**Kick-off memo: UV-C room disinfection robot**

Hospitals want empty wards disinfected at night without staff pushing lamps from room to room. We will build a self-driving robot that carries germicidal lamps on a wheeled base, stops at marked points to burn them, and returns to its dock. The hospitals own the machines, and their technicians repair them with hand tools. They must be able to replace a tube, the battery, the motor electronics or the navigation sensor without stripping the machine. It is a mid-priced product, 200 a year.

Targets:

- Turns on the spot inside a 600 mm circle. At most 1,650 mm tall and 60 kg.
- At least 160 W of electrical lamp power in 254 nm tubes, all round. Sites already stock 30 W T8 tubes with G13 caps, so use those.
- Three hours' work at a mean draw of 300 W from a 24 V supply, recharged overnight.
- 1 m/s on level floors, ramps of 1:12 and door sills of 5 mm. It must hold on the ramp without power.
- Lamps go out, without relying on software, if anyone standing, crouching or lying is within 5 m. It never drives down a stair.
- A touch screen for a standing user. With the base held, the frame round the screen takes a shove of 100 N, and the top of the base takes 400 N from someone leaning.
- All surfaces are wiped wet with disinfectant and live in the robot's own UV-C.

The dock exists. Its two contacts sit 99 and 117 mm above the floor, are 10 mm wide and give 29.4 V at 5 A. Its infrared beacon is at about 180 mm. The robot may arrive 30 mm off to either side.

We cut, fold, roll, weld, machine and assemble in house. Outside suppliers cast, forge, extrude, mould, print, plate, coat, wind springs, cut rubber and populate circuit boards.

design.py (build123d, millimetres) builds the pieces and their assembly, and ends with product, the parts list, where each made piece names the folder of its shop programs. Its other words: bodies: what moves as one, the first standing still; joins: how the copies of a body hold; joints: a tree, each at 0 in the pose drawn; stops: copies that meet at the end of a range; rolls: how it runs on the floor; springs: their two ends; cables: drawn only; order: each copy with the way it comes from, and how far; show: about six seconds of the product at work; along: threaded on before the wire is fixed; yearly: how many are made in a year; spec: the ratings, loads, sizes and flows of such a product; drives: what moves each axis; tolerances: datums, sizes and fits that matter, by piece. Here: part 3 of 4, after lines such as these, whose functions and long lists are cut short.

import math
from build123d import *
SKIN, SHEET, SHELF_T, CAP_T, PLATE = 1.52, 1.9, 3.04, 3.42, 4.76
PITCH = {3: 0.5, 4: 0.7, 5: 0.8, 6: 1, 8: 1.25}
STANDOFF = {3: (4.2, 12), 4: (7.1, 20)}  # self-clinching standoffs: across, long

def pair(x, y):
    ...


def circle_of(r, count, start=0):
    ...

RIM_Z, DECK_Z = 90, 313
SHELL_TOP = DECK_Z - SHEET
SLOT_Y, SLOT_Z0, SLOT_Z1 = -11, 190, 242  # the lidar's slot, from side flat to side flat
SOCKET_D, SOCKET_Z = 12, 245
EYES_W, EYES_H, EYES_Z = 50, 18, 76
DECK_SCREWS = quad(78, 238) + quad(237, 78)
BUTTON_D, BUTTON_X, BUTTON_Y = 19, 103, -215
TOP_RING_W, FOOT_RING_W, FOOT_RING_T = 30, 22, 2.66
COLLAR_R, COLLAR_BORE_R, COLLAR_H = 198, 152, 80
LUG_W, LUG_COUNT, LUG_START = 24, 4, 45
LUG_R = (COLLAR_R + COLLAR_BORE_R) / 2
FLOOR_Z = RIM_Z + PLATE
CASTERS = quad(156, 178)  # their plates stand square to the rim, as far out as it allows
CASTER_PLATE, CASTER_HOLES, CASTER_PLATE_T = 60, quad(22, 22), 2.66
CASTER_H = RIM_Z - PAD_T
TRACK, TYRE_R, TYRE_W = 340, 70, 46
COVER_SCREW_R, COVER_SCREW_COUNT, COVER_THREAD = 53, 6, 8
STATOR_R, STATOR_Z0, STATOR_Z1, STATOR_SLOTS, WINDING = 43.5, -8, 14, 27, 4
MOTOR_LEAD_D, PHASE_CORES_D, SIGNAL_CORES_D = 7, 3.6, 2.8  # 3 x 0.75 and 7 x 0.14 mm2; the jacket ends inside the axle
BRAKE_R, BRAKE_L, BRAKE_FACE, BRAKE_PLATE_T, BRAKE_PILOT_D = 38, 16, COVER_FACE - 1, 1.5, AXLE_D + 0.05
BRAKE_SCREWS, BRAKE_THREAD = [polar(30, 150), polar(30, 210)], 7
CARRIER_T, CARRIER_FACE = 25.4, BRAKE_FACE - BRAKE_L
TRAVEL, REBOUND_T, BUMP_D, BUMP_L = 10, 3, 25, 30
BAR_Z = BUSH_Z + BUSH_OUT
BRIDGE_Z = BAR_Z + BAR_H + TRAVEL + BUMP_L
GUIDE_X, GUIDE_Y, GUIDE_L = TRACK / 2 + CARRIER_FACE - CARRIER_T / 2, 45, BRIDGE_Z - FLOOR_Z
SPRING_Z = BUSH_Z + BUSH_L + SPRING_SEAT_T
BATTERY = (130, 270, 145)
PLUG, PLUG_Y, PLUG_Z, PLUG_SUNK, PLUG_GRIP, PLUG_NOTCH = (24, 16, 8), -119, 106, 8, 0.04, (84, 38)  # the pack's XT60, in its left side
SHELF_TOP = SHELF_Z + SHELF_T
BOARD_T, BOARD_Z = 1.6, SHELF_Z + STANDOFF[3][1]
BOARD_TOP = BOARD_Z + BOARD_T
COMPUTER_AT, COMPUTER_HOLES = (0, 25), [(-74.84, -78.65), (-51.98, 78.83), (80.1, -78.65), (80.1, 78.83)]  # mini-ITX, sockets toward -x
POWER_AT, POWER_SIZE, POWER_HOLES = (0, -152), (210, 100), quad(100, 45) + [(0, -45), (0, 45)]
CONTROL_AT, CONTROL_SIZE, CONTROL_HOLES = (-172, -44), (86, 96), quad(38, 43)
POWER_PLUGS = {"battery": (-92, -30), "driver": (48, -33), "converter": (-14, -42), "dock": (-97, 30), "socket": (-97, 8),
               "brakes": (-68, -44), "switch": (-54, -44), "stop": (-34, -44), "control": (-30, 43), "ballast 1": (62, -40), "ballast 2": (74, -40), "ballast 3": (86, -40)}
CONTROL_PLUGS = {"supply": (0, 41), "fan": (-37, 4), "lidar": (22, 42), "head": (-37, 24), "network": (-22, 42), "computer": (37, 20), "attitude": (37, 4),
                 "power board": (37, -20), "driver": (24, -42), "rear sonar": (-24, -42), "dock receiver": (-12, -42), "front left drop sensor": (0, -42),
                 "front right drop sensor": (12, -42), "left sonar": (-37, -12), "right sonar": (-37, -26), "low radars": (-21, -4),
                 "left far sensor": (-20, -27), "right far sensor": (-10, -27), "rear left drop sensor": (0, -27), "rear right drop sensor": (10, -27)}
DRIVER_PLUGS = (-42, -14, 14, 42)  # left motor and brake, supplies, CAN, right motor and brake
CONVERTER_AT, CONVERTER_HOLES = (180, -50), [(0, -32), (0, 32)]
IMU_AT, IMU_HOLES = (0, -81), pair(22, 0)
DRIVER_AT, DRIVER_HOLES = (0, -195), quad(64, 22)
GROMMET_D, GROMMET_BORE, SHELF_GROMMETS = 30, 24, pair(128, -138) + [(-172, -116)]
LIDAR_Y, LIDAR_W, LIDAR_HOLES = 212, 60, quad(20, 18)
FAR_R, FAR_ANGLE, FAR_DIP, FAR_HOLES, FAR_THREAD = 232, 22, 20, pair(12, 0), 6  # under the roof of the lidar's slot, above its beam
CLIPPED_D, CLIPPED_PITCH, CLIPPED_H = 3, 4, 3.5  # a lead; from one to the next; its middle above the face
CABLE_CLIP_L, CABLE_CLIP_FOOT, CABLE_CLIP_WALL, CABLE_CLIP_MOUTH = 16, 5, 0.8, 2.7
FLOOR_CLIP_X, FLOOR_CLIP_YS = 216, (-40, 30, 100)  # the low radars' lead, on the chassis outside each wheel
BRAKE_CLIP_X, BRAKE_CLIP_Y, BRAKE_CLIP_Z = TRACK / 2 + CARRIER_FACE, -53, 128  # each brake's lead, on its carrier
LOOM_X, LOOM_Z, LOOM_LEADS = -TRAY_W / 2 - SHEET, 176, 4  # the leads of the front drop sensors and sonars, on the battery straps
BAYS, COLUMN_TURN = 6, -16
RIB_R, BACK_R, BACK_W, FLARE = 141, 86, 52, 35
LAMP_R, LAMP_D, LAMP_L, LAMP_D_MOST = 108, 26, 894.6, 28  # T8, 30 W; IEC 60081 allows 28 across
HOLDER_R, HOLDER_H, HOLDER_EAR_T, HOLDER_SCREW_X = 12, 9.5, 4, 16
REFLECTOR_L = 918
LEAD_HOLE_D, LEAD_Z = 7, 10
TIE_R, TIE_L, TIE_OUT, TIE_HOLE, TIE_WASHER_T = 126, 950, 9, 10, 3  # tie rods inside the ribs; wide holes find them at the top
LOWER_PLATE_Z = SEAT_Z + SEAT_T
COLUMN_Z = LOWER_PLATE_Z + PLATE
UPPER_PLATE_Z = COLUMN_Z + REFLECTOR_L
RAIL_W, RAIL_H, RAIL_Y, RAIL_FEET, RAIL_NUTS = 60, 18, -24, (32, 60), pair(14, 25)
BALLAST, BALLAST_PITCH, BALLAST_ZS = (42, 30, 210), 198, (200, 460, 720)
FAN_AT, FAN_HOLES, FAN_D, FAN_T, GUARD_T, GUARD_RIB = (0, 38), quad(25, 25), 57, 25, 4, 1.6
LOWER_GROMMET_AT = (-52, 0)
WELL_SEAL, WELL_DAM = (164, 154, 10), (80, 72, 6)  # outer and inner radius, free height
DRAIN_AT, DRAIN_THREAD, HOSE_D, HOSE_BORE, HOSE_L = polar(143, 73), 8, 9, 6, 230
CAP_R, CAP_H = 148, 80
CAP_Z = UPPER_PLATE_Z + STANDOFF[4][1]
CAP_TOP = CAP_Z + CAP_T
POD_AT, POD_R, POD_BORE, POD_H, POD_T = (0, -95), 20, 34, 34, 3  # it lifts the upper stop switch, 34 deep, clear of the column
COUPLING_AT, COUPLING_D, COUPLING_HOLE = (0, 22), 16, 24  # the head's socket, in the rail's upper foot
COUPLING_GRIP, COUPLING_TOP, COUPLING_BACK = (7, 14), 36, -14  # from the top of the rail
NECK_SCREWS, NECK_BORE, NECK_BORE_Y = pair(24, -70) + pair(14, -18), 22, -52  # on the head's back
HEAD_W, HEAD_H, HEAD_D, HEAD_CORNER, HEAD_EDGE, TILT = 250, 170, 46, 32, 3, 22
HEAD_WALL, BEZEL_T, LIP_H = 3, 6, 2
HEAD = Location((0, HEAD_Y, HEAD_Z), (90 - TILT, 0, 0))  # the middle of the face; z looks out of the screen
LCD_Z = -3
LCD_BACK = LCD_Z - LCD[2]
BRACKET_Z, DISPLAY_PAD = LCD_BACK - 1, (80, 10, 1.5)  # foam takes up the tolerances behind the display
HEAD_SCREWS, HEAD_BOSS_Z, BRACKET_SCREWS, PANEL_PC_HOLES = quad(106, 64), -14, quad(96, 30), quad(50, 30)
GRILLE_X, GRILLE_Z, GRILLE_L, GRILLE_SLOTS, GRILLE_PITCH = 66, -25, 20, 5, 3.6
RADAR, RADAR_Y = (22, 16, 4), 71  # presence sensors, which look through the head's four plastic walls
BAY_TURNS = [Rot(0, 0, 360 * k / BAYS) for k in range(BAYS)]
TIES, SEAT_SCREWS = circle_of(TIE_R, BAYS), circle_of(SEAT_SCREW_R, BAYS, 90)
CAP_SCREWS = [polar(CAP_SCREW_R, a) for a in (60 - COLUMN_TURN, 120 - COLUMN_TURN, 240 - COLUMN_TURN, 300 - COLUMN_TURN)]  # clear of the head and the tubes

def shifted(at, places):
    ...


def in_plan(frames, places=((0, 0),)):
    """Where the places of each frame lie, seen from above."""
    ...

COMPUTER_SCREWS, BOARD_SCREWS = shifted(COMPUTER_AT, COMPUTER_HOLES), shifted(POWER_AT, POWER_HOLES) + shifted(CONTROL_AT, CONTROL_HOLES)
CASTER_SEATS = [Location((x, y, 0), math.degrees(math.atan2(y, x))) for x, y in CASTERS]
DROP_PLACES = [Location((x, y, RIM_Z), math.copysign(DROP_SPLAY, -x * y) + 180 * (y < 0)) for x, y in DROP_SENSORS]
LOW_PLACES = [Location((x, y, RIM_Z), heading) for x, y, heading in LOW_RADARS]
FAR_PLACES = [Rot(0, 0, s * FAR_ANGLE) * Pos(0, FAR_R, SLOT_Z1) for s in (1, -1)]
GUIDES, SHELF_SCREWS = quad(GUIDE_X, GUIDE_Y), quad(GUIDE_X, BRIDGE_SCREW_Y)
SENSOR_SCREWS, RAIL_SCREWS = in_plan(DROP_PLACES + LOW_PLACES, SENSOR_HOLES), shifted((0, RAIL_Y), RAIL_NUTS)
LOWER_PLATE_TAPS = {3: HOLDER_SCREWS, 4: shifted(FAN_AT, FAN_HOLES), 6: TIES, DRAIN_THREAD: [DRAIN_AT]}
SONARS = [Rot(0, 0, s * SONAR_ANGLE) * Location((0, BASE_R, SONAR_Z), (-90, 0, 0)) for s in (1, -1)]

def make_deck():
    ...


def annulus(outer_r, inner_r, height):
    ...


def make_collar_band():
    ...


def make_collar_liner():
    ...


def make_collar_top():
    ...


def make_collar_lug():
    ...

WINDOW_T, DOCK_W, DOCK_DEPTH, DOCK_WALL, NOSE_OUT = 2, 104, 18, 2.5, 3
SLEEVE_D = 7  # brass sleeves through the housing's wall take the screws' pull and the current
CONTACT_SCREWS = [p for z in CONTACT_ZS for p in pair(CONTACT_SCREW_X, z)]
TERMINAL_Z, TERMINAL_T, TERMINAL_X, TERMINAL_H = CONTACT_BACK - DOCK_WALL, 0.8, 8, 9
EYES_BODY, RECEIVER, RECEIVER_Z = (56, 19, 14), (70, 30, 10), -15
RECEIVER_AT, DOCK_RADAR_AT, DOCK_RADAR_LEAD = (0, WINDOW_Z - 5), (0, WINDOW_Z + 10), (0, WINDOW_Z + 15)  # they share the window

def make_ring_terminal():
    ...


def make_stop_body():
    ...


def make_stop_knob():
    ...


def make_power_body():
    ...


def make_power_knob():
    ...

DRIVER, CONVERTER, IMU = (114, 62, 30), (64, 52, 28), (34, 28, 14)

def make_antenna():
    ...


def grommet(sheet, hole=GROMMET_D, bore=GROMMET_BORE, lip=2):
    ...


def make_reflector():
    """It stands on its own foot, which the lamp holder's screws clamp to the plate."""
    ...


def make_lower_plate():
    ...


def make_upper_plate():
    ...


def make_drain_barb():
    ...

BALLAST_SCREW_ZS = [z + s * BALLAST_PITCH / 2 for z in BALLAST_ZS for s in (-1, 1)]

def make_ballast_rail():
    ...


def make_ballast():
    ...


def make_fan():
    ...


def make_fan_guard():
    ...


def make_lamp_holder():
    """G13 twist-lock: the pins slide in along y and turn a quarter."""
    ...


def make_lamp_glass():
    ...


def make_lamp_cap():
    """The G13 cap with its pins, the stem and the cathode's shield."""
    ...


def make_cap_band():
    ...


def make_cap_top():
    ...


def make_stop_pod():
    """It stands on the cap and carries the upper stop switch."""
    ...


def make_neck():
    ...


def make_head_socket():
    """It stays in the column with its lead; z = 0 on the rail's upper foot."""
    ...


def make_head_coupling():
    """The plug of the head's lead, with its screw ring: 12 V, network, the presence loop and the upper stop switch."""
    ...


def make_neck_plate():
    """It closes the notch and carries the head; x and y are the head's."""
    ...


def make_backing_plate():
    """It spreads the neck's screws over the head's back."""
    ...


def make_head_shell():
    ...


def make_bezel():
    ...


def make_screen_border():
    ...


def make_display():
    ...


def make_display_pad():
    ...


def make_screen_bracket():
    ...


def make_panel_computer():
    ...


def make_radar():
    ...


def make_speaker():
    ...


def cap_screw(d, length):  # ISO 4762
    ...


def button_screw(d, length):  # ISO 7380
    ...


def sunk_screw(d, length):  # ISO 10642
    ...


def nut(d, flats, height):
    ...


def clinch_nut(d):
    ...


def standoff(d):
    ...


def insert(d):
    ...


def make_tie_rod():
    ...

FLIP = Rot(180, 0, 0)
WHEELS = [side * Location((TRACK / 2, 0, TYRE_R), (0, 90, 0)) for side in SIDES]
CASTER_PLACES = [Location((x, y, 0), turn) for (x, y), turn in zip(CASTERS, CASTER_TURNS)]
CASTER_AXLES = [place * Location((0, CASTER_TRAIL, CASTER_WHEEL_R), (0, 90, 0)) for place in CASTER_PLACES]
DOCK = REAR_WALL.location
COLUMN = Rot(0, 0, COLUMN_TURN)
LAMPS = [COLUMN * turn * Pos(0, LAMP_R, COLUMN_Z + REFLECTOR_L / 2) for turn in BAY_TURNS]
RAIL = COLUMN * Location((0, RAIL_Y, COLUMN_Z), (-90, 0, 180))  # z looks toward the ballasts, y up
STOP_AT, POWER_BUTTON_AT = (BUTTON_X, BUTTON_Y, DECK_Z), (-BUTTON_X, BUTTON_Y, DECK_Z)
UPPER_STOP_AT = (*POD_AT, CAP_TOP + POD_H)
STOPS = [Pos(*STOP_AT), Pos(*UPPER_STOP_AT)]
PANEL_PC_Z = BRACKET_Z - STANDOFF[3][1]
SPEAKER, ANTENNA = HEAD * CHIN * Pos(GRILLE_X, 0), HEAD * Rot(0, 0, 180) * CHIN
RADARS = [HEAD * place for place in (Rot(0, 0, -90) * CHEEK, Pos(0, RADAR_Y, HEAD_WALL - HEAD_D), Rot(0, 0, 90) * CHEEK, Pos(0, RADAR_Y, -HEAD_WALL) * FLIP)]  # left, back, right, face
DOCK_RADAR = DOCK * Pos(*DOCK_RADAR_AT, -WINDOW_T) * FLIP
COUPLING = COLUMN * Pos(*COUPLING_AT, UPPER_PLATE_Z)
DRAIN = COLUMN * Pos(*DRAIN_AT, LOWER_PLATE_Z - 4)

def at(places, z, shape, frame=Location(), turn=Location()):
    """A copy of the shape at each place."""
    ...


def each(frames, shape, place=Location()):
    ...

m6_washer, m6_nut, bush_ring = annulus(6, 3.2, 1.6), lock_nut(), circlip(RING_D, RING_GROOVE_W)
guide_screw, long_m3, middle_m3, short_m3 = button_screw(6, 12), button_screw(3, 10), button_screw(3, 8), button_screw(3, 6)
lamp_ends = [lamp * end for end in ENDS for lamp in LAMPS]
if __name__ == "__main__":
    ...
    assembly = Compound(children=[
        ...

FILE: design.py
        *at(CONTACT_SCREWS, TERMINAL_Z, annulus(SLEEVE_D / 2, 2.15, DOCK_WALL), DOCK),  # Contact sleeve
        *at(CONTACT_SCREWS[::3], TERMINAL_Z, make_ring_terminal(), DOCK),  # Ring terminal
        *at(CONTACT_SCREWS[1:3], TERMINAL_Z, annulus(4.5, 2.15, TERMINAL_T), DOCK, FLIP),  # Contact washer
        *at(CONTACT_SCREWS, TERMINAL_Z - TERMINAL_T, annulus(4.5, 2.15, 0.5), DOCK, FLIP),  # Spring washer
        *at(CONTACT_SCREWS, TERMINAL_Z - TERMINAL_T - 0.5, button_screw(4, 8), DOCK, FLIP),  # Contact screw
        Pos(0, 0, SHELL_TOP) * make_deck(),  # Deck-1
        *at(DECK_SCREWS, DECK_Z, cap_screw(5, 8)),  # Deck screw
        *each(STOPS, make_stop_body()),  # Stop switch
        *each(STOPS, make_stop_knob()),  # Stop knob
        Pos(*POWER_BUTTON_AT) * make_power_body(),  # Power switch-1
        Pos(*POWER_BUTTON_AT) * make_power_knob(),  # Power knob-1
        *at(pair(BUTTON_X, BUTTON_Y), SHELL_TOP - 3, nut(BUTTON_D, 23, 3)),  # Button nut
        *at([POD_AT], CAP_TOP + POD_H - POD_T - 3, nut(BUTTON_D, 23, 3)),  # Button nut
        Pos(0, 0, DECK_Z) * make_collar_band(),  # Collar band-1
        Pos(0, 0, DECK_Z) * make_collar_liner(),  # Collar liner-1
        Pos(0, 0, DECK_Z + COLLAR_H - SKIN) * make_collar_top(),  # Collar top-1
        *each(PolarLocations(LUG_R, LUG_COUNT, LUG_START), make_collar_lug(), Pos(0, 0, DECK_Z)),  # Collar lug

        *at(circle_of(LUG_R, LUG_COUNT, LUG_START), DECK_Z + SHEET, clinch_nut(4)),  # Lug nut
        *at(circle_of(LUG_R, LUG_COUNT, LUG_START), SHELL_TOP, button_screw(4, 8), turn=FLIP),  # Collar screw
        COLUMN * Pos(0, 0, LOWER_PLATE_Z) * make_lower_plate(),  # Lower lamp plate-1
        COLUMN * Pos(0, 0, UPPER_PLATE_Z) * make_upper_plate(),  # Upper lamp plate-1
        *at(SEAT_SCREWS, COLUMN_Z, guide_screw, COLUMN),  # Column screw
        *each([COLUMN * turn for turn in BAY_TURNS], make_reflector(), Pos(0, 0, COLUMN_Z)),  # Reflector
        *at(TIES, LOWER_PLATE_Z - TIE_OUT + TIE_L, make_tie_rod(), COLUMN),  # Tie rod
        *at(TIES, UPPER_PLATE_Z + PLATE, annulus(8.5, 3.2, TIE_WASHER_T), COLUMN),  # Tie washer
        *at(TIES, LOWER_PLATE_Z, m6_nut, COLUMN, FLIP),  # Tie nut
        *at(TIES, UPPER_PLATE_Z + PLATE + TIE_WASHER_T, m6_nut, COLUMN),  # Tie nut
        Pos(0, 0, SHELL_TOP) * FLIP * annulus(*WELL_SEAL),  # Well seal-1
        Pos(0, 0, COLUMN_Z) * annulus(*WELL_DAM),  # Well dam-1
        DRAIN * make_drain_barb(),  # Drain barb-1
        DRAIN * Pos(0, 0, -HOSE_L) * annulus(HOSE_D / 2, HOSE_BORE / 2, HOSE_L),  # Drain hose-1
        *each(lamp_ends, grommet(SKIN, LEAD_HOLE_D, 3.5, 1), Location((0, BACK_R - LAMP_R, LEAD_Z - REFLECTOR_L / 2), (90, 0, 0))),  # Bay grommet
        *each(lamp_ends, make_lamp_holder(), Pos(0, 0, SKIN - REFLECTOR_L / 2)),  # Lamp holder
        *each([end * Pos(x, y, SKIN + HOLDER_EAR_T - REFLECTOR_L / 2) for end in lamp_ends for x, y in pair(HOLDER_SCREW_X, 0)], long_m3),  # Holder screw
        *each(LAMPS, make_lamp_glass()),  # UV lamp
        *each(lamp_ends, make_lamp_cap(), Pos(0, 0, -LAMP_L / 2)),  # Lamp cap
        COLUMN * Pos(0, RAIL_Y, COLUMN_Z) * make_ballast_rail(),  # Ballast rail-1
        *at([(0, z) for z in BALLAST_SCREW_ZS], -SKIN, clinch_nut(4), RAIL, FLIP),  # Rail nut
        *at(RAIL_SCREWS, COLUMN_Z + SKIN, clinch_nut(4), COLUMN),  # Rail nut
        *at(RAIL_SCREWS, UPPER_PLATE_Z - SKIN, clinch_nut(4), COLUMN, FLIP),  # Rail nut
        *at(RAIL_SCREWS, LOWER_PLATE_Z, button_screw(4, 10), COLUMN, FLIP),  # Rail screw
        *at(RAIL_SCREWS, UPPER_PLATE_Z + PLATE, button_screw(4, 10), COLUMN),  # Rail screw
        *at([(0, z) for z in BALLAST_ZS], 0, make_ballast(), RAIL),  # Ballast
        *at([(0, z) for z in BALLAST_SCREW_ZS], 2, button_screw(4, 8), RAIL),  # Ballast screw
        COLUMN * Pos(*FAN_AT, LOWER_PLATE_Z) * FLIP * make_fan(),  # Fan-1
        COLUMN * Pos(*FAN_AT, LOWER_PLATE_Z - FAN_T) * FLIP * make_fan_guard(),  # Fan guard-1
        *at(LOWER_PLATE_TAPS[4], LOWER_PLATE_Z - FAN_T - GUARD_T, button_screw(4, 35), COLUMN, FLIP),  # Fan screw
        COLUMN * Pos(*LOWER_GROMMET_AT, LOWER_PLATE_Z) * grommet(PLATE),  # Column grommet-1
        COUPLING * make_head_socket(),  # Head socket-1
        COUPLING * nut(COUPLING_D, 19, 3),  # Head socket nut-1
        COUPLING * make_head_coupling(),  # Head coupling-1
        *at(CAP_SCREWS, UPPER_PLATE_Z, standoff(4), COLUMN),  # Cap standoff
        Pos(0, 0, CAP_TOP - CAP_H) * make_cap_band(),  # Cap band-1
        Pos(0, 0, CAP_Z) * make_cap_top(),  # Cap top-1
        Pos(*POD_AT, CAP_TOP) * make_stop_pod(),  # Stop pod-1
        *at(CAP_SCREWS, CAP_TOP, sunk_screw(4, 12), COLUMN),  # Cap screw
        Pos(0, 0, CAP_Z) * make_neck(),  # Neck-1
        HEAD * Pos(0, 0, -HEAD_D - PLATE) * make_neck_plate(),  # Neck plate-1
        HEAD * Pos(0, 0, HEAD_WALL - HEAD_D) * make_backing_plate(),  # Backing plate-1
        *at(NECK_SCREWS, HEAD_WALL - HEAD_D + SHELF_T, button_screw(4, 12), HEAD),  # Neck screw
        HEAD * make_head_shell(),  # Head shell-1
        HEAD * make_bezel(),  # Bezel-1
        *at(HEAD_SCREWS, HEAD_BOSS_Z, insert(3), HEAD, FLIP),  # Bezel insert
        *at(BRACKET_SCREWS, BRACKET_Z, insert(3), HEAD, FLIP),  # Bezel insert
        *at(HEAD_SCREWS, HEAD_BOSS_Z - HEAD_WALL, middle_m3, HEAD, FLIP),  # Head screw
        HEAD * Pos(0, 0, LCD_Z) * make_screen_border(),  # Screen border-1
        HEAD * Pos(0, 0, LCD_BACK) * make_display(),  # Display-1
        HEAD * Pos(0, 0, BRACKET_Z - SKIN) * make_screen_bracket(),  # Screen bracket-1
        *at([(0, -30), (0, 30)], BRACKET_Z, make_display_pad(), HEAD),  # Display pad
        *at(BRACKET_SCREWS, BRACKET_Z - SKIN, short_m3, HEAD, FLIP),  # Bracket screw
        *at(PANEL_PC_HOLES, BRACKET_Z, standoff(3), HEAD, FLIP),  # Panel standoff
        HEAD * Pos(0, 0, PANEL_PC_Z) * Rot(0, 180, 0) * make_panel_computer(),  # Panel computer-1
        *at(PANEL_PC_HOLES, PANEL_PC_Z - BOARD_T, short_m3, HEAD, FLIP),  # Panel screw
        SPEAKER * make_speaker(),  # Speaker-1
        ANTENNA * make_antenna(),  # Antenna-1
        *each(RADARS + [DOCK_RADAR], make_radar()),  # Presence radar
    ])

# ================================================================ Wiring
# 24 V, 50 Ah battery -> XT60 plug at the pack -> power board: fuse 30 A, main relay (its coil runs through the power switch).
#   24 V, stop relay (coil through the first contacts of both stop switches, in series, and the control board, which arms it anew after each stop):
#       20 A fuse, soft start -> motor driver, 8 A rated -> one lead to each hub motor: three phases (4 A rated, 12 A peak), Hall sensors and encoder.
#           The driver ramps at 0.5 m/s2 and brakes at 1.5 m/s2 at most. Under 20 V it lets the motors run free and opens its brake outputs.
#       Lamp relay (coil through the stop switches' second contacts, the control board's enable and the presence loop), soft start, shunt
#           -> a 5 A fuse and a 0.5 mm2 lead for each of three ballasts, 2.7 A -> a two-core lead to each of the twelve lamp holders.
#       The control board reads the voltage behind both relays and the lamps' current: it reports a dark tube;
#           if a relay welds, it puts the lamps out with the other one and halts the drives by CAN.
#   24 V, resettable fuse 1.1 A 33 V, the stop switches' first contacts -> the driver's brake inlet and its two outputs -> a two-core lead to each brake, 0.25 A.
#       The brakes are lifted only to drive, or for pushing by hand, which the screen offers. Either stop button, the power switch or a flat battery lets them fall,
#       and they alone stop the robot, at 1.5 m/s2, and hold it. Without power it is pushed at the collar with 85 N, the brakes slipping.
#   24 V, 5 A fuse -> converter -> 12 V, 4 A, limited to 10 A, on 1 mm2 leads to the navigation computer and the control board. Fused there:
#       0.5 A, the board's own 5 V and 3.3 V: three sonars, four near and two far drop sensors, dock receiver, attitude sensor; CAN to the driver, USB to the computer;
#       0.5 A, fan;  0.75 A, lidar (its data go by a network lead to the computer);
#       2 A, head: panel computer (display, speaker) and its four presence radars; the head's lead also carries the computer's network, the presence loop
#           and the upper stop switch's contacts, which run straight on through the control board to the power board.
#           The same fuse feeds the base's four radars, on a four-core lead that runs from one to the next.
#   Presence loop: 12 V through the contacts of all eight radars in series; those in the base see what crouches or lies under the head's view.
#       A person within 6 m, a dead radar or a broken wire drops the lamp relay without software: the controller only listens to the loop, through 100k.
#       The lamps burn while the robot stands at a marked point, after a delay and a spoken warning.
#   29.4 V, 5 A from the charging contacts or the socket -> blocking diodes, fuse 7.5 A -> battery. Both inlets are sensed; the socket bars driving.
def lead(d, finish, *corners, moving=None):
    """A cable over the corners, bent round each. moving: (body, the first corner that it carries)."""
    points = [Vector(*p) for p in corners]
    ways = [(b - a).normalized() for a, b in zip(points, points[1:])]
    body = lambda k: moving[0] if moving and k >= moving[1] else "frame"
    through = [[body(0), points[0], ways[0]]]
    for k in range(1, len(points) - 1):
        back = 3.3 * d * math.tan(math.radians(ways[k - 1].get_angle(ways[k])) / 2)
        through += [[body(k), points[k] - ways[k - 1] * back, ways[k - 1]], [body(k), points[k] + ways[k] * back, ways[k]]]
    return {"d": d, "finish": finish, "through": through + [[body(len(points)), points[-1], ways[-1]]]}


def coiled(frame, r, z, turns, pitch, climb):
    """The coil of a spring lead about the frame's z: it starts and ends upright at (0, r)."""
    quarters = 4 * turns
    heights = [z, *(z + climb + pitch * k / 4 for k in range(quarters - 1)), z + 2 * climb + pitch * (quarters - 2) / 4]
    places = [frame * Rot(0, 0, 90 * k) * Pos(0, r, height) for k, height in enumerate(heights)]
    ways = [(0, 0, 1), *[(-2 * math.pi * r, 0, pitch)] * (quarters - 1), (0, 0, 1)]
    return [["frame", place.position, ((place * Pos(*way)).position - place.position).normalized()] for place, way in zip(places, ways)]


def rise(xy, z0, z1):
    return [(*xy, z0), (*xy, z1)]


def from_power(plug, z, pin=0):
    return rise(shifted(POWER_AT, shifted((pin, 0), [POWER_PLUGS[plug]]))[0], BOARD_TOP, z)


def from_control(plug, z):
    return rise(shifted(CONTROL_AT, [CONTROL_PLUGS[plug]])[0], BOARD_TOP, z)


def down_shelf(side, x, y, z0, z1):
    return rise(shifted(SHELF_GROMMETS[side], [(x, y)])[0], z0, z1)


def to_driver(plug, z, pin=0, row=0):
    return rise((DRIVER_PLUGS[plug] + pin, DRIVER_AT[1] + row), z, RIM_Z + DRIVER[2] + 8)


def to_sensor(place, z, side=0):
    """Down into the boss of a sensor under the chassis."""
    return rise(in_plan([place], [(side, 0)])[0], z, FLOOR_Z + FOOT_RING_T + 1)


def past_wheel(side):
    """Forward through the clips on the chassis."""
    return [(side * FLOOR_CLIP_X, y, FLOOR_Z + CLIPPED_H) for y in (FLOOR_CLIP_YS[0] - CABLE_CLIP_L, FLOOR_CLIP_YS[-1] + CABLE_CLIP_L)]


def past_battery(z, front=150):
    """Forward through the clips on the straps."""
    return [(LOOM_X - CLIPPED_H, y, z) for y in (-105, front)]


def on(frame, *points):
    return [(frame * Pos(*p)).position for p in points]


RED, DARK, GREY, PALE = "red plastic", "black rubber", "grey plastic", "white plastic"
COLUMN_FOOT = COLUMN * Pos(0, 0, COLUMN_Z)
PORT_X, PORT_Z, CONVERTER_X, CONVERTER_Z = COMPUTER_AT[0] - 85, BOARD_TOP + 8, CONVERTER_AT[0] - CONVERTER[0] / 2, SHELF_TOP + 14
PANEL_BACK, BEHIND_DOCK = PANEL_PC_Z - BOARD_T - 5, -25
PLUG_X, LIDAR_BACK, HALL_Z = PLUG_SUNK - BATTERY[0] / 2 - PLUG[0], LIDAR_Y - LIDAR_W / 2, STATOR_Z0 - WINDING - BOARD_T / 2
HEAD_INLET = (0, -33, PANEL_BACK)
BRAKE_LEAD_X, LOOM_ZS = BRAKE_CLIP_X + CLIPPED_H, [LOOM_Z + CLIPPED_PITCH * (k - (LOOM_LEADS - 1) / 2) for k in range(LOOM_LEADS)]
head_coil = coiled(COLUMN, COUPLING_AT[1], UPPER_PLATE_Z + COUPLING_TOP, turns=3, pitch=6, climb=26)  # 400 long: the cap lifts until the plug shows
head_tail = lead(5, GREY, head_coil[-1][1], *on(HEAD, (4, NECK_BORE_Y, -HEAD_D - 17), (0, NECK_BORE_Y, PANEL_BACK), HEAD_INLET))
cables = [
    lead(4, RED, (PLUG_X, PLUG_Y - 3.6, PLUG_Z), *down_shelf(0, 6, 6, PLUG_Z, 254), *from_power("battery", 254, 3.6)[::-1]),
    lead(4, DARK, (PLUG_X, PLUG_Y + 3.6, PLUG_Z), *down_shelf(0, 1, 9, PLUG_Z, 248), *from_power("battery", 248, -3.6)[::-1]),
    lead(4, RED, *from_power("driver", 256, -3.6), *down_shelf(1, 4, 0, 256, 166), *to_driver(1, 166, -4)),
    lead(4, DARK, *from_power("driver", 250, 3.6), *down_shelf(1, -2, -4, 250, 172), *to_driver(1, 172, 4)),
    *[lead(MOTOR_LEAD_D, DARK, *to_driver(plug, 158)[::-1], (s * 76, -150, 152), *rise((s * 75, 0), 135, TYRE_R), *on(wheel, (0, 0, -28)), moving=(f"{hand} carrier", 3))
      for s, plug, wheel, hand in zip((-1, 1), (0, 3), WHEELS, ("left", "right"))],
    *[lead(d, colour, *on(wheel, (0, y, -28), (0, y, HALL_Z), (22, y, HALL_Z)), moving=(f"{hand} carrier", 0))
      for wheel, hand in zip(WHEELS, ("left", "right")) for d, y, colour in ((PHASE_CORES_D, -1.4, RED), (SIGNAL_CORES_D, 1.8, GREY))],
    lead(3, RED, *from_power("brakes", 234), (-50, -212, 234), (108, -212, 234), *down_shelf(1, -5, 5, 234, 180), *to_driver(1, 180, row=8)),
    *[lead(3, RED, *to_driver(plug, 148, row=-8)[::-1], (s * 96, -160, 148), (s * BRAKE_LEAD_X, -106, BRAKE_CLIP_Z), *rise((s * BRAKE_LEAD_X, 0), BRAKE_CLIP_Z, TYRE_R + BRAKE_R), moving=(f"{hand} carrier", 3))
      for s, plug, hand in zip((-1, 1), (0, 3), ("left", "right"))],
    lead(3, GREY, *from_control("driver", 246), *down_shelf(0, -2, -8, 246, 180), *to_driver(2, 180)),
    lead(4, GREY, (STOP_AT[0], STOP_AT[1], DECK_Z - 34), (*STOP_AT[:2], 262), (172, -150, 262), (140, -112, 262), *from_power("stop", 262)[::-1]),  # slack, to lift the deck
    lead(4, GREY, (*POWER_BUTTON_AT[:2], DECK_Z - 28), (*POWER_BUTTON_AT[:2], 268), (-172, -150, 268), (-140, -112, 268), *from_power("switch", 268)[::-1]),
    lead(4, DARK, *on(DOCK, (0, SOCKET_Z, -18), (0, SOCKET_Z, -40)), (-30, -190, 256), *from_power("socket", 256)[::-1]),
    *[lead(2.5, colour, *on(DOCK, (x, z, TERMINAL_Z - TERMINAL_H), (x, z, BEHIND_DOCK), (x, top, BEHIND_DOCK)), *from_power("dock", top, pin)[::-1])
      for colour, (x, z), top, pin in zip((RED, DARK), shifted((TERMINAL_X, 0), CONTACT_SCREWS[::3]), (251, 260), (2.5, -2.5))],
    lead(3, GREY, *on(DOCK, (0, EYES_Z, -EYES_BODY[2]), (0, EYES_Z, BEHIND_DOCK), (-16, 142, BEHIND_DOCK), (-90, 176, -40)), *down_shelf(0, -7, -5, 176, 252), *from_control("rear sonar", 252)[::-1]),
    lead(3, GREY, *on(DOCK, (*RECEIVER_AT, RECEIVER_Z), (*RECEIVER_AT, -34), (-90, 186, -46)), *down_shelf(0, 3, -8, 186, 256), *from_control("dock receiver", 256)[::-1]),
    *[lead(3, GREY, *from_control(plug, z), *down_shelf(0, x, y, z, low), *past_battery(low), *on(place, (0, 0, -60), (0, 0, -18)))
      for plug, place, z, x, y, low in zip(("left sonar", "right sonar"), SONARS, (260, 264), (-8, -3), (4, 3), LOOM_ZS[2:])],
    *[lead(3, GREY, *from_control(plug, z), *down_shelf(0, x, y, z, low), *past_battery(low, over[1]), over, *to_sensor(place, 130))
      for plug, place, z, x, y, low, over in zip(("front left drop sensor", "front right drop sensor"), DROP_PLACES[2:], (242, 249), (-4, 3), (-2, -1), LOOM_ZS[:2], ((-100, 110, 146), (70, 150, 150)))],
    lead(3, GREY, *from_control("rear left drop sensor", 238), *down_shelf(2, -2, -5, 238, 160), *to_sensor(DROP_PLACES[0], 130)),
    lead(3, GREY, *from_control("rear right drop sensor", 236), *down_shelf(2, 5, 2, 236, 196), (-135, -168, 196), (135, -168, 196), *to_sensor(DROP_PLACES[1], 150)),
    *[lead(3, GREY, *from_control(plug, z), *over, *on(place, (0, 0, z - SLOT_Z1), (0, 0, SKIN + 3)))
      for plug, place, z, over in zip(("left far sensor", "right far sensor"), FAR_PLACES, (270, 270), ([(-188, 80, 270)], [(-178, 76, 270), (-90, 160, 270)]))],
    lead(3, DARK, *from_control("low radars", 234), (-205, -100, 234), *down_shelf(2, -4, 4, 234, 170), *to_sensor(LOW_PLACES[0], 130, -1.8)),
    *[lead(3, DARK, *to_sensor(start, 116, 1.8)[::-1], *over, *to_sensor(end, 116, -1.8))
      for start, end, over in zip(LOW_PLACES, LOW_PLACES[1:], ([*past_wheel(-1), (-182, 172, 116), (-90, 226, 116)], [(90, 226, 116), (182, 172, 116), *past_wheel(1)[::-1]]))],
    lead(3, DARK, *to_sensor(LOW_PLACES[2], 130, 1.8)[::-1], (150, -186, 160), *on(DOCK, (70, DOCK_RADAR_LEAD[1], -36), (*DOCK_RADAR_LEAD, -36), (*DOCK_RADAR_LEAD, -WINDOW_T - RADAR[2]))),
    lead(4, DARK, *from_power("converter", 266), (120, -112, 266), (130, -64, 252), (130, -64, CONVERTER_Z), (CONVERTER_X, -64, CONVERTER_Z)),
    lead(5, DARK, (CONVERTER_X, -36, CONVERTER_Z), (128, -36, CONVERTER_Z), (128, -36, 258), *rise(shifted(COMPUTER_AT, [(66, -55)])[0], 258, BOARD_TOP + 12)),
    lead(5, DARK, (CONVERTER_X, -50, CONVERTER_Z), (124, -50, CONVERTER_Z), (124, -50, 274), *from_control("supply", 274)[::-1]),
    lead(5, GREY, *from_power("control", 280), (-100, -108, 280), (-135, -104, 280), *from_control("power board", 280)[::-1]),
    lead(3, GREY, *rise(IMU_AT, SHELF_TOP + IMU[2], 252), *from_control("attitude", 252)[::-1]),
    lead(3, GREY, (PORT_X, -23, PORT_Z), (-108, -23, PORT_Z), (-108, -23, 254), *from_control("computer", 254)[::-1]),
    lead(4, "blue plastic", (PORT_X, 33, PORT_Z), (-106, 33, PORT_Z), (-106, 33, 258), *from_control("network", 258)[::-1]),
    lead(4, "blue plastic", (PORT_X, 61, PORT_Z), (-99, 61, PORT_Z), *rise((-97, 101), PORT_Z, 166), (-97, 160, 166), (-10, 160, 166), (-10, LIDAR_BACK, 166)),
    lead(3, DARK, *from_control("lidar", 248), (-100, 60, 248), *rise((-96, 108), 248, 160), (-104, 156, 160), (10, 156, 160), (10, LIDAR_BACK, 160)),
    lead(1.2, DARK, *on(HEAD, (0, 35, PANEL_PC_Z - 1), (0, 55, PANEL_PC_Z - 1)), *on(ANTENNA, (0, 0, 1))),
    lead(2.5, DARK, *on(COLUMN_FOOT, (-30, FAN_AT[1], -20), (-70, FAN_AT[1], -20)), *from_control("fan", COLUMN_Z - 20)[::-1]),
    *[lead(4, DARK, *from_power(f"ballast {k + 1}", 256 + 5 * k), *on(COLUMN_FOOT, (-48, y, 256 + 5 * k - COLUMN_Z), (-48, y, z - 70), (-BALLAST[0] / 2, y, z - 70)))
      for k, (y, z) in enumerate(zip((-7, -2, 3), BALLAST_ZS))],
    lead(5, GREY, *from_control("head", 266), *on(COLUMN_FOOT, (-57, 0, 266 - COLUMN_Z), (-57, 0, 840), (*COUPLING_AT, 875)), *on(COUPLING, (0, 0, COUPLING_BACK))),
    {**head_tail, "through": head_coil[:-1] + head_tail["through"]},
    lead(2.5, GREY, (*POD_AT, UPPER_STOP_AT[2] - 34), (*POD_AT, CAP_Z - 10), *rise((0, -31), CAP_Z - 10, CAP_Z + 68), (-7, 21, CAP_Z + 68),  # up the neck, outside the coil and over it
         *on(HEAD, (-7, NECK_BORE_Y, -HEAD_D - 17), (-6, NECK_BORE_Y, PANEL_BACK - 3.2), (-6, HEAD_INLET[1], PANEL_BACK - 3.2))),
    lead(2, GREY, *on(HEAD, (-4, *HEAD_INLET[1:]), (-4, -44, PANEL_BACK), (-96, -44, PANEL_BACK), (-96, -4, GRILLE_Z)), *on(RADARS[0], (4, 0, RADAR[2]))),
    *[lead(2, GREY, *on(RADARS[k], (start, 0, RADAR[2])), *on(HEAD, *over), *on(RADARS[k + 1], (end, 0, RADAR[2]))) for k, (start, over, end) in enumerate((
        (-4, [(-92, 4, GRILLE_Z), (-92, 60, GRILLE_Z), (-4, RADAR_Y, -28)], -4),
        (4, [(4, RADAR_Y, -28), (92, 60, -28), (92, 4, GRILLE_Z)], 4),
        (-4, [(86, -4, GRILLE_Z), (86, 60, -20), (4, RADAR_Y, -20)], 4)))],
    lead(1, "orange plastic", *on(HEAD, (0, 0, LCD_BACK), (0, 0, PANEL_PC_Z))),
    lead(2, RED, *on(HEAD, (40, 0, PANEL_BACK), (GRILLE_X, 0, PANEL_BACK)), *on(SPEAKER, (0, 0, 12))),
]
for bay, (ballast, x, round_by) in enumerate(((0, -10, []), (1, -10, []), (2, -10, [(-72, 14)]), (0, 10, [(62, 14), (52, -56)]), (2, 10, [(70, 14)]), (1, 10, []))):
    for z, end in ((BALLAST_ZS[ballast] - 50, LEAD_Z), (BALLAST_ZS[ballast] + 50, REFLECTOR_L - LEAD_Z)):
        face = RAIL_Y + BALLAST[1]
        cables.append(lead(2.5, PALE, *on(COLUMN_FOOT, (x, face, z), (x, face + 22, z), *[(*p, z) for p in round_by]),
                           *on(COLUMN_FOOT * BAY_TURNS[bay], (0, 74, z), (0, 74, end), (0, LAMP_R - HOLDER_R, end))))

# ================================================================ The product
WHITE, BLACK = "#e2e6e1 paint", "black plastic"


def made(name, material, finish, **more):
    return {name: {"folder": name.lower().replace(" ", "_"), "material": material, "finish": finish, **more}}


def unit(bought, material, finish, grams, **more):
    return {"bought": bought, "material": material, "finish": finish, "grams": grams, **more}


def thread(male, d, pitch, start, end, x=0, y=0):
    return {"male": male, "d": d, "pitch": pitch, "from": [x, y, start], "to": [x, y, end]}


def copies(name, first, last=None):
    """copies("Pin", 3): Pin-1 to Pin-3; copies("Pin", 4, 6): Pin-4 to Pin-6."""
    return [f"{name}-{k}" for k in (range(first, last + 1) if last else range(1, first + 1))]


def put(names, way=None, travel=30, **more):
    return {"put": [names] if isinstance(names, str) else names, **({"from": list(way), "travel": travel} if way else {}), **more}


def group(name, *steps):
    return {"group": name, "steps": list(steps)}


def way_of(place, x=0, y=0, z=0):
    return list((place * Pos(x, y, z)).position - place.position)


ABOVE, BELOW, AHEAD, BEHIND = (0, 0, 1), (0, 0, -1), (0, 1, 0), (0, -1, 0)
FACE, NAPE = way_of(HEAD, z=1), way_of(HEAD, z=-1)
HANDS = ("left", "right")
CORNERS = ("rear left", "rear right", "front left", "front right")
MOTOR = "frameless outer-rotor BLDC motor 24 V 150 W, 27 slots, 30 poles, 4 N m rated, 10 N m peak, with Hall sensors and 1024-line encoder"
BRAKE = "thin spring-applied brake 24 V 6 W, 2.5 N m, 76 x 16, for holding and emergency stops"
CASTER = "twin-wheel swivel castor, 50 mm wheels, plate 60 x 60, 60 kg"
LAMP = "UV-C germicidal lamp T8 G13 30 W 254 nm"
STOP = "emergency stop switch 19 mm, latching, two NC contacts, 24 V 3 A"
ON_OFF = "push switch 19 mm, latching, blue light, 24 V 3 A"

pieces = {
    **made("Chassis", "mild steel S235", "dark grey paint"),
    **made("Caster pad", "aluminium 6061-T6", "aluminium"),
    **made("Post", "aluminium 6061-T6", "aluminium"),
    **made("Seat", "mild steel S235", "zinc steel"),
    **made("Axle", "steel C45", "blackened steel"),
    **made("Hub", "aluminium 6061-T6", "aluminium"),
    **made("Hub cover", "aluminium 6061-T6", "aluminium"),
    **made("Carrier", "aluminium 6061-T6", "aluminium"),
    **made("Axle clamp", "mild steel S235", "zinc steel"),
    **made("Guide", "hardened shaft steel", "chrome"),
    **made("Rebound ring", "rubber NR", "black rubber"),
    **made("Spring", "spring steel", "blackened steel"),
    **made("Bridge", "mild steel S235", "zinc steel"),
    **made("Battery tray", "steel DC01", "dark grey paint"),
    **made("Battery strap", "steel DC01", "dark grey paint"),
    **made("Driver hatch", "aluminium 5052-H32", "aluminium"),
    **made("Lidar stand", "steel DC01", "dark grey paint"),
    **made("Shelf", "aluminium 5052-H32", "aluminium"),
    **made("Power board", "FR4", "green"),
    **made("Control board", "FR4", "green"),
    **{k: v for name in ("Shell", "Top ring", "Foot ring", "Slot floor", "Slot wall", "Slot roof", "Deck", "Collar band", "Collar liner", "Collar top", "Collar lug")
       for k, v in made(name, "steel DC01", WHITE).items()},
    **made("Dock housing", "ABS V0", BLACK),
    **made("Dock window", "acrylic", "#0e0e14 plastic"),  # passes infrared
    **made("Dock buffer", "rubber EPDM", "black rubber"),
    **made("Charging contact", "brass C360", "#38302a nickel"),
    **made("Lower lamp plate", "aluminium 5052-H32", "aluminium"),
    **made("Upper lamp plate", "aluminium 5052-H32", "aluminium"),
    **made("Reflector", "aluminium 5052-H32", "#d6ded8 anodised aluminium"),  # unpainted: paint would swallow UV-C
    **made("Ballast rail", "aluminium 5052-H32", "aluminium"),
    **made("Cap band", "aluminium 5052-H32", WHITE),
    **made("Cap top", "aluminium 5052-H32", WHITE),
    **made("Stop pod", "aluminium 6061-T6", WHITE),
    **made("Neck", "aluminium 6061-T6", WHITE),
    **made("Neck plate", "aluminium 5052-H32", WHITE),
    **made("Backing plate", "aluminium 5052-H32", "aluminium"),
    **made("Head shell", "ABS", WHITE),
    **made("Bezel", "ABS", WHITE),
    **made("Screen border", "acrylic", "#101012 plastic"),
    **made("Screen bracket", "aluminium 5052-H32", "aluminium"),
    "Caster plate": unit(CASTER, "steel", "zinc steel", 120),
    "Caster fork": unit(CASTER, "steel", "zinc steel", 150),
    "Caster wheels": unit(CASTER, "TPU", "#2c2c2e plastic", 80),
    "Stator core": unit(MOTOR, "steel", "steel", 620),
    "Stator winding": unit(MOTOR, "copper", "copper", 260),
    "Hall board": unit(MOTOR, "FR4", "green plastic", 12),
    "Rotor": unit(MOTOR, "steel", "nickel", 310),
    "Brake": unit(BRAKE, "steel", "zinc steel", 380, threads=[thread(False, 4, PITCH[4], CARRIER_FACE, CARRIER_FACE + BRAKE_THREAD, x, y) for x, y in BRAKE_SCREWS]),
    "Brake disc": unit(BRAKE, "phenolic laminate", "#4a4036 plastic", 10),
    "Encoder ring": unit("multipole encoder magnet ring 72 x 60 x 2", "ferrite", "dark grey plastic", 9),
    "Tyre": unit("solid tyre 140 x 46 (5.5 inch), non-marking", "rubber", "#303032 rubber", 290),
    "Lead bush": unit("slit sealing cable bush for a 9 mm hole and a 7 mm lead", "rubber", "black rubber", 1),
    "Lead grommet": unit("oval grommet 11 x 8", "silicone", "black rubber", 1),
    "Circlip": unit("circlip DIN 471 19 x 1.2", "spring steel", "blackened steel", 1, flexible=True),
    "Wave washer": unit("wave washer 15.2 x 20.4, 1.5 high when free", "spring steel", "blackened steel", 0.3, flexible=True),  # drawn flat at its fitted height
    "Key": unit("parallel key DIN 6885 A 5 x 5 x 16", "steel", "steel", 3),
    **{f"{where} bearing {ring}": {"bought": f"BEARING {size}"} for where, size in (("Cover", 6003), ("Hub", 6002)) for ring in ("inner", "outer")},
    "Cover seal": {"bought": "ORING 97x1.5"},
    "Bush": unit("long linear ball bush LMB8LUU, 12.7 x 22.2 x 60.3, sealed and greased", "steel", "steel", 80),
    "Bush ring": unit("circlip for a 7/8 inch shaft, 1.1 thick", "spring steel", "blackened steel", 1.5, flexible=True),
    "Bump stop": unit("rubber buffer 25 x 30 with stud M6", "rubber", "black rubber", 26, threads=[thread(True, 6, 1, 0, 8)]),
    "Battery": unit("lithium battery pack 24 V 50 Ah with protection board (BMS) and thermistor", "ABS", "#2a5db0 plastic", 8000),
    "Battery plug": unit("keyed plug XT60, 60 A", "PA6", "#e0b820 plastic", 8),
    "Foam pad": unit("self-adhesive foam strip 24 x 9", "foam", "black foam", 2),
    "Cable clip": unit("self-adhesive cable clip for a 3 mm lead", "PA6", BLACK, 0.6),
    "Loom clip": unit("self-adhesive flat cable clip for four 3 mm leads", "PA6", BLACK, 1.2),
    "Motor driver": unit("dual hub-motor servo driver 24 V, 2 x 15 A, 30 A peak, CAN, two clamped brake outputs of 1 A with an inlet of their own", "aluminium", "black paint", 400),
    "Lidar": unit("single-line lidar 905 nm, 20 m, 270 degrees, 12 V 3 W", "PC", BLACK, 220, threads=[thread(False, 3, 0.5, 0, 8, x, y) for x, y in LIDAR_HOLES]),
    "Antenna": unit("self-adhesive antenna 2.4 and 5 GHz", "FR4", BLACK, 2),
    "Navigation computer": unit("mini-ITX computer 12 V 25 W with heat sink and 32 GB drive", "FR4", "#1c5a34 plastic", 620),
    "Computer standoff": unit("heavy-wall self-clinching standoff M3 x 12 for a 5.4 mm hole", "steel", "zinc steel", 1.5, threads=[thread(False, 3, PITCH[3], 0, STANDOFF[3][1])]),
    "Converter": unit("DC-DC converter 24 V to 12 V 10 A, current-limited", "aluminium", "aluminium", 220),
    "Attitude sensor": unit("nine-axis attitude sensor 5 V", "aluminium", "#b02a20 paint", 35),
    "Front sonar": unit("ultrasonic probe 40 kHz 5 V in a push-in rubber sleeve", "rubber", BLACK, 12),
    "Rear sonar": unit("twin-eye ultrasonic sensor 40 kHz 5 V", "ABS", BLACK, 20),
    "Drop sensor": unit("infrared time-of-flight floor sensor 5 V, angled housing", "ABS", BLACK, 10),
    "Far drop sensor": unit("multi-zone infrared time-of-flight floor sensor 5 V 0.2 W, 45 degrees wide, 2 m, 60 Hz, angled housing", "ABS", BLACK, 12,
                            threads=[thread(False, 3, PITCH[3], 0, -FAR_THREAD, x, y) for x, y in FAR_HOLES]),
    "Low radar": unit("24 GHz presence radar in a sealed case, 12 V 0.4 W, 150 degrees, 6 m, contact closed while nobody is there", "ABS", BLACK, 12),
    "Presence radar": unit("self-adhesive 24 GHz presence radar 12 V 0.4 W, 120 degrees, 6 m, contact closed while nobody is there", "FR4", "#1c5a34 plastic", 3),
    "Dock receiver": unit("infrared docking receiver module 5 V", "FR4", "green plastic", 10),
    "Ring terminal": unit("crimp ring terminal M4, 90 degrees, 1.5 mm2", "copper", "tin", 1),
    "Contact sleeve": unit("spacer sleeve 7 x 4.3 x 2.5, tinned brass", "brass", "tin", 0.5),
    "Charge socket": unit("DC panel socket 5.5 x 2.1, 30 V 10 A, M12", "PA6", BLACK, 6, threads=[thread(True, SOCKET_D, 1, 0, -11)]),
    "Stop switch": unit(STOP, "stainless steel", "chrome", 35, threads=[thread(True, BUTTON_D, 1, 0, -14)]),
    "Stop knob": unit(STOP, "aluminium", "#8e1420 paint", 12),
    "Power switch": unit(ON_OFF, "stainless steel", "chrome", 22, threads=[thread(True, BUTTON_D, 1, 0, -14)]),

    "Power knob": unit(ON_OFF, "PC", "#3c7cf0 plastic", 3),
    "Button nut": unit("panel nut M19 x 1", "brass", "nickel", 4, threads=[thread(False, BUTTON_D, 1, 0, 3)]),
    "Shelf grommet": unit("grommet for a 30 mm hole in 3 mm sheet", "rubber", "black rubber", 3),
    "Column grommet": unit("grommet for a 30 mm hole in 5 mm sheet", "silicone", "black rubber", 3),
    "Bay grommet": unit("grommet for a 7 mm hole in 1.5 mm sheet", "silicone", "white rubber", 0.3),
    "Tie washer": unit("thick washer DIN 7349 M6", "steel", "zinc steel", 4.5),
    "Well seal": unit("self-adhesive closed-cell silicone foam strip 10 x 10, butt-joined", "foam", "grey foam", 25),
    "Well dam": unit("self-adhesive closed-cell silicone foam strip 8 x 6, butt-joined", "foam", "grey foam", 6),
    "Drain barb": unit("hose barb M8 for a 6 mm hose", "stainless steel", "stainless steel", 6, threads=[thread(True, DRAIN_THREAD, PITCH[DRAIN_THREAD], 4, 8.5)]),
    "Drain hose": unit("silicone hose 6 x 9", "silicone", "white rubber", 10),
    "UV lamp": unit(LAMP, "glass", "clear", 110),
    "Lamp cap": unit(LAMP, "ceramic", "#4a4e4c plastic", 14),
    "Lamp holder": unit("twist-lock lamp holder G13 with spring clip contacts, 250 V 2 A", "ceramic", "white plastic", 22),
    "Ballast": unit("electronic ballast 24 V DC (21 to 30 V) for two 30 W lamps, isolated output, push-in terminals", "aluminium", "aluminium", 260),
    "Fan": unit("fan 60 x 25, 12 V 2 W", "PBT", BLACK, 55),
    "Fan guard": unit("finger guard for a 60 mm fan", "PBT", BLACK, 6),
    "Head socket": unit("keyed panel socket M16, 12 poles, 30 V 3 A", "brass", "nickel", 14, threads=[thread(True, COUPLING_D, 1, -SKIN, COUPLING_GRIP[1])]),
    "Head socket nut": unit("panel nut M16 x 1", "brass", "nickel", 3, threads=[thread(False, COUPLING_D, 1, 0, 3)]),
    "Head coupling": unit("keyed plug M16 with screw ring, 12 poles, 30 V 3 A", "brass", "nickel", 22, threads=[thread(False, COUPLING_D, 1, *COUPLING_GRIP)]),
    "Display": unit("7-inch IPS touch display 1024 x 600, 2 W", "glass", "#1690d0 plastic", 190),
    "Display pad": unit("self-adhesive foam strip 10 x 1.5", "foam", "black foam", 0.2),
    "Panel computer": unit("interface computer 12 V 5 W, 1 GB memory, 8 GB flash, wireless", "FR4", "#1c5a34 plastic", 70),
    "Speaker": unit("box speaker 4 ohm 3 W", "ABS", BLACK, 16),
    **{name: {"bought": size} for size, names in {
        "ISO7380 M3x6": ("Board screw", "Unit screw", "Bracket screw", "Panel screw", "Sensor screw", "Roof screw"),
        "ISO7380 M3x8": ("Lidar screw", "Head screw"),
        "ISO7380 M3x10": ("Cover screw", "Holder screw"),
        "ISO7380 M4x8": ("Driver screw", "Stand screw", "Contact screw", "Collar screw", "Ballast screw"),
        "ISO7380 M4x10": ("Rail screw",),
        "ISO7089 M4": ("Contact washer",),
        "DIN137 M4": ("Spring washer",),
        "ISO7380 M4x35": ("Fan screw",),
        "ISO7380 M5x8": ("Battery screw", "Shelf screw"),
        "ISO7380 M5x10": ("Shell screw", "Hatch screw"),
        "ISO7380 M5x12": ("Tray screw",),
        "ISO7380 M5x20": ("Caster screw",),
        "ISO7380 M6x12": ("Guide screw", "Column screw"),
        "ISO7380 M4x12": ("Neck screw",),
        "ISO4762 M4x30": ("Brake screw",),
        "ISO4762 M6x16": ("Post screw",),
        "ISO4762 M6x30": ("Clamp screw",),
        "ISO10642 M4x12": ("Cap screw",),
        "ISO10642 M6x16": ("Seat screw",),
        "ISO7089 M6": ("Guide washer",),
        "ISO7089 M12": ("Spring seat",),
        "ISO7040 M6": ("Tie nut",),
        "ISO4035 M12x1": ("Socket nut",),
        f"ROD M6x{TIE_L}": ("Tie rod",),
        "CLINCH M4": ("Lug nut", "Rail nut"),
        "CLINCH M5": ("Top ring nut", "Foot ring nut"),
        "STANDOFF M3x12": ("Board standoff", "Panel standoff"),
        "STANDOFF M4x20": ("Cap standoff",),
        "INSERT M3x4": ("Dock insert", "Bezel insert"),
    }.items() for name in names},
    "Deck screw": {"bought": "ISO4762 M5x8", "finish": "stainless steel"},
    "Dock screw": {"bought": "ISO7380 M3x8", "finish": "blackened steel"},
}

bodies, joints, drives, springs, stops, wheel_steps = {"frame": ["Chassis-1"]}, [], [], [], [], []
floor_clips = copies("Cable clip", 3, 2 + 2 * len(FLOOR_CLIP_YS))
joins = [
    *[["Shell-1", other, "weld"] for other in ("Top ring-1", "Foot ring-1", "Slot floor-1", "Slot roof-1")],  # TIG, stitched and ground flush
    ["Slot wall-1", "Slot floor-1", "weld"], ["Slot wall-1", "Slot roof-1", "weld"],
    ["Collar top-1", "Collar band-1", "weld"], ["Collar top-1", "Collar liner-1", "weld"],
    *[[lug, band, "weld"] for lug in copies("Collar lug", LUG_COUNT) for band in ("Collar band-1", "Collar liner-1")],
    ["Cap top-1", "Cap band-1", "weld"], ["Cap top-1", "Neck-1", "weld"], ["Cap top-1", "Stop pod-1", "weld"], ["Neck plate-1", "Neck-1", "weld"],
    *[[f"Lug nut-{k}", f"Collar lug-{k}", "press"] for k in range(1, LUG_COUNT + 1)],
    # Clinch parts are pressed into their sheet; the knurled inserts are melted in
    *[[copy, host, "press"] for name, count, host in (
        ("Top ring nut", 8, "Top ring-1"), ("Foot ring nut", 8, "Foot ring-1"), ("Rail nut", 10, "Ballast rail-1"), ("Board standoff", len(BOARD_SCREWS), "Shelf-1"),
        ("Panel standoff", 4, "Screen bracket-1"), ("Cap standoff", 4, "Upper lamp plate-1"), ("Dock insert", 6, "Dock housing-1"), ("Bezel insert", 8, "Bezel-1"),
        ("Computer standoff", len(COMPUTER_SCREWS), "Shelf-1"), ("Front sonar", 2, "Shell-1")) for copy in copies(name, count)],
    *[[ring, "Chassis-1", "glue"] for ring in copies("Rebound ring", 4)],
    *[[f"{name}-{k}", f"Battery strap-{k}", "glue"] for name in ("Foam pad", "Loom clip") for k in (1, 2)],
    *[[clip, "Chassis-1", "glue"] for clip in floor_clips],
    ["Dock buffer-1", "Shell-1", "glue"], ["Dock receiver-1", "Dock housing-1", "glue"], ["Speaker-1", "Head shell-1", "glue"], ["Antenna-1", "Head shell-1", "glue"],
    ["Screen border-1", "Bezel-1", "glue"], *[[pad, "Screen bracket-1", "glue"] for pad in copies("Display pad", 2)],
    *[[radar, host, "glue"] for radar, host in zip(copies("Presence radar", 5), ["Head shell-1"] * 3 + ["Bezel-1", "Dock window-1"])],
    ["Well seal-1", "Deck-1", "glue"], ["Well dam-1", "Lower lamp plate-1", "glue"],
    ["Drain hose-1", "Drain barb-1", "press"], ["Battery plug-1", "Battery-1", "press"],
    *[[f"Lamp cap-{k}", f"Lamp holder-{k}", "clamp"] for k in range(1, 2 * BAYS + 1)],  # the holder's spring contacts grip the pins
]
for n, hand in enumerate(HANDS, 1):
    out, inward = (2 * n - 3, 0, 0), (3 - 2 * n, 0, 0)
    carrier, wheel, hub_at = f"{hand} carrier", f"{hand} wheel", list(WHEELS[n - 1].position)
    one = lambda *names: [f"{name}-{n}" for name in names]
    two = lambda name: [f"{name}-{n}", f"{name}-{n + 2}"]
    upper_rings, lower_rings = two("Bush ring"), [f"Bush ring-{n + 4}", f"Bush ring-{n + 6}"]
    cover_screws = copies("Cover screw", COVER_SCREW_COUNT * (n - 1) + 1, COVER_SCREW_COUNT * n)
    brake_screws = copies("Brake screw", 2 * n - 1, 2 * n)
    bodies[carrier] = one("Carrier", "Axle clamp", "Axle", "Key", "Circlip", "Wave washer", "Lead bush", "Lead grommet", "Stator core", "Stator winding", "Hall board", "Cover bearing inner", "Hub bearing inner") + two("Clamp screw")
    bodies[carrier] += two("Bush") + two("Spring seat") + upper_rings + lower_rings + one("Brake", "Cable clip") + brake_screws
    bodies[wheel] = one("Hub", "Hub cover", "Rotor", "Tyre", "Cover seal", "Encoder ring", "Brake disc", "Cover bearing outer", "Hub bearing outer") + cover_screws
    joints += [
        {"name": f"{hand} suspension", "type": "slide", "on": "frame", "moves": carrier, "at": [out[0] * GUIDE_X, 0, BAR_Z], "axis": ABOVE, "range": [-TRAVEL, TRAVEL]},
        {"name": wheel, "type": "hinge", "on": carrier, "moves": wheel, "at": hub_at, "axis": [-1, 0, 0]}]
    drives.append({"joint": wheel, "by": one("Stator core", "Rotor"), "rated": 4, "peak": 10, "speed": 910, "brake": True})
    stops += [{"joint": f"{hand} suspension", "at": -TRAVEL, "between": one("Bush", "Rebound ring")}, {"joint": f"{hand} suspension", "at": TRAVEL, "between": one("Carrier", "Bump stop")}]
    springs += [{"copy": copy, "from": ["frame", [x, y, BRIDGE_Z]], "to": [carrier, [x, y, SPRING_Z]]} for copy, (x, y) in zip(two("Spring"), GUIDES[n - 1::2])]
    joins += [[*one(a, b), how] for a, b, how in (
        ("Lead bush", "Axle", "press"), ("Lead grommet", "Axle", "glue"), ("Cable clip", "Carrier", "glue"),
        ("Circlip", "Axle", "snap"), ("Cover bearing outer", "Hub cover", "press"),
        ("Hub bearing outer", "Hub", "press"), ("Rotor", "Hub", "glue"), ("Tyre", "Hub", "glue"), ("Encoder ring", "Hub cover", "glue"))]
    joins += [[ring, bush, "snap"] for ring, bush in zip(upper_rings + lower_rings, 2 * two("Bush"))]
    wheel_steps += [
        group(f"{hand} hub", put(one("Hub")), put(one("Hub bearing inner", "Hub bearing outer"), inward, 60), put(one("Rotor"), inward, 50), put(one("Tyre"), inward, 60)),
        group(f"{hand} cover", put(one("Hub cover")), put(one("Cover bearing inner", "Cover bearing outer"), out), put(one("Encoder ring"), out), put(one("Cover seal"), out)),
        group(f"{hand} slider", put(one("Carrier")), put(two("Bush"), ABOVE, 70), put(upper_rings, ABOVE), put(lower_rings, BELOW), put(one("Cable clip"), out)),
        group(f"{hand} drive", put(one("Axle")), put(one("Key", "Lead grommet"), BELOW),
              put(one("Stator core", "Stator winding", "Hall board"), out, 60), put(one("Circlip"), out), put(one("Wave washer"), out),
              put(one("Lead bush"), inward),  # after the lead's bare cores are fed in from the axle's end and soldered to the stator
              put(f"@{hand} hub", out, 70), put(f"@{hand} cover", inward, 60), put(cover_screws, inward), put(one("Brake", "Brake disc"), inward, 45),
              put(f"@{hand} slider", ABOVE), put(brake_screws, inward, 35), put(one("Axle clamp"), BELOW), put(two("Clamp screw"), BELOW)),
        put(f"@{hand} drive", ABOVE, 240)]
for n, (corner, place, axle) in enumerate(zip(CORNERS, CASTER_PLACES, CASTER_AXLES), 1):
    bodies[f"{corner} fork"], bodies[f"{corner} caster"] = [f"Caster fork-{n}"], [f"Caster wheels-{n}"]
    joints += [
        {"name": f"{corner} swivel", "type": "hinge", "on": "frame", "moves": f"{corner} fork", "at": [*CASTERS[n - 1], CASTER_H - 10], "axis": ABOVE},
        {"name": f"{corner} caster", "type": "hinge", "on": f"{corner} fork", "moves": f"{corner} caster", "at": list(axle.position), "axis": way_of(axle, z=-1)}]
bodies["stop knob"], bodies["upper stop knob"], bodies["power knob"] = ["Stop knob-1"], ["Stop knob-2"], ["Power knob-1"]
joints += [  # all latch inside; the stop knobs' twist to release is left out
    {"name": "stop button", "type": "slide", "on": "frame", "moves": "stop knob", "at": STOP_AT, "axis": BELOW, "range": [0, 3], "holds_by": ["Stop knob-1", "Stop switch-1"]},
    {"name": "upper stop button", "type": "slide", "on": "frame", "moves": "upper stop knob", "at": UPPER_STOP_AT, "axis": BELOW, "range": [0, 3], "holds_by": ["Stop knob-2", "Stop switch-2"]},
    {"name": "power button", "type": "slide", "on": "frame", "moves": "power knob", "at": POWER_BUTTON_AT, "axis": BELOW, "range": [0, 2], "holds_by": ["Power knob-1", "Power switch-1"]}]

RAIL_FRONT, RAIL_BACK = way_of(RAIL, z=1), way_of(RAIL, z=-1)
order = [
    put("Chassis-1"), put(copies("Caster pad", 4), BELOW),
    *[put([f"Caster plate-{n}", f"Caster fork-{n}", f"Caster wheels-{n}"], BELOW) for n in range(1, 5)],
    *[put(f"Caster screw-{4 * n + k}", path=[[0, 0, -20.5], way_of(seat, x, y), [0, 0, -80]]) for n, seat in enumerate(CASTER_SEATS) for k, (x, y) in enumerate(CASTER_HOLES, 1)],
    put(copies("Guide", 4), ABOVE), put(copies("Guide washer", 4), BELOW), put(copies("Guide screw", 4), BELOW), put(copies("Rebound ring", 4), ABOVE, 120),
    *wheel_steps,
    put(copies("Spring seat", 4), ABOVE, 60), put(copies("Spring", 4), ABOVE, 60),
    *[step for n in (1, 2) for step in (group(f"bridge {n}", put(f"Bridge-{n}"), put(f"Bump stop-{n}", BELOW)), put(f"@bridge {n}", ABOVE, 60))],
    put(copies("Guide washer", 5, 8), ABOVE), put(copies("Guide screw", 5, 8), ABOVE),
    *[step for n in (1, 2) for step in (group(f"strap {n}", put(f"Battery strap-{n}"), put(f"Foam pad-{n}", BELOW)), put(f"@strap {n}", ABOVE, 130))],
    put(copies("Battery screw", 4), ABOVE), put(copies("Loom clip", 2), path=[[-10, 0, 0], [0, 0, 60]]), put(floor_clips, ABOVE),
    group("shelf", put("Shelf-1"), put(copies("Board standoff", len(BOARD_SCREWS)) + copies("Computer standoff", len(COMPUTER_SCREWS)), BELOW),
          put(copies("Shelf grommet", len(SHELF_GROMMETS)), ABOVE), put(["Navigation computer-1", "Power board-1", "Control board-1", "Converter-1", "Attitude sensor-1"], ABOVE),
          put(copies("Board screw", len(COMPUTER_SCREWS + BOARD_SCREWS)), ABOVE), put(copies("Unit screw", 4), ABOVE)),
    put("@shelf", ABOVE), put(copies("Shelf screw", 4), ABOVE),
    put(copies("Post", 4), ABOVE, 130), put(copies("Post screw", 4), BELOW),
    group("foot ring", put("Foot ring-1"), put(copies("Foot ring nut", 8), ABOVE)),
    group("top ring", put("Top ring-1"), put(copies("Top ring nut", 8), BELOW)),
    group("window", put("Dock window-1"), put("Presence radar-5", AHEAD)),
    group("dock", put("Dock housing-1"), put(copies("Dock insert", 6), BEHIND), put(copies("Charging contact", 2), BEHIND),
          put(copies("Contact sleeve", 4), AHEAD), put(copies("Ring terminal", 2) + copies("Contact washer", 2), AHEAD), put(copies("Spring washer", 4), AHEAD), put(copies("Contact screw", 4), AHEAD),
          put(["Dock receiver-1", "Rear sonar-1"], BEHIND), put("@window", BEHIND)),
    group("shell", put("Shell-1"), put("Slot floor-1", ABOVE, 130), put("Slot wall-1", ABOVE, 130), put("Slot roof-1", ABOVE, 80), put("@foot ring", BELOW, 50), put("@top ring", ABOVE),
          put("@dock", AHEAD, 40), put(copies("Dock screw", 6), BEHIND), put("Dock buffer-1", BEHIND), put("Charge socket-1", BEHIND), put("Socket nut-1", AHEAD),
          *[put(f"Front sonar-{n}", way_of(place, z=1)) for n, place in enumerate(SONARS, 1)],
          *[put(f"Far drop sensor-{n}", path=[[0, 0, -10], way_of(place, y=60)]) for n, place in enumerate(FAR_PLACES, 1)], put(copies("Roof screw", 4), ABOVE)),
    put("@shell", ABOVE, 250), put(copies("Shell screw", 8), BELOW),
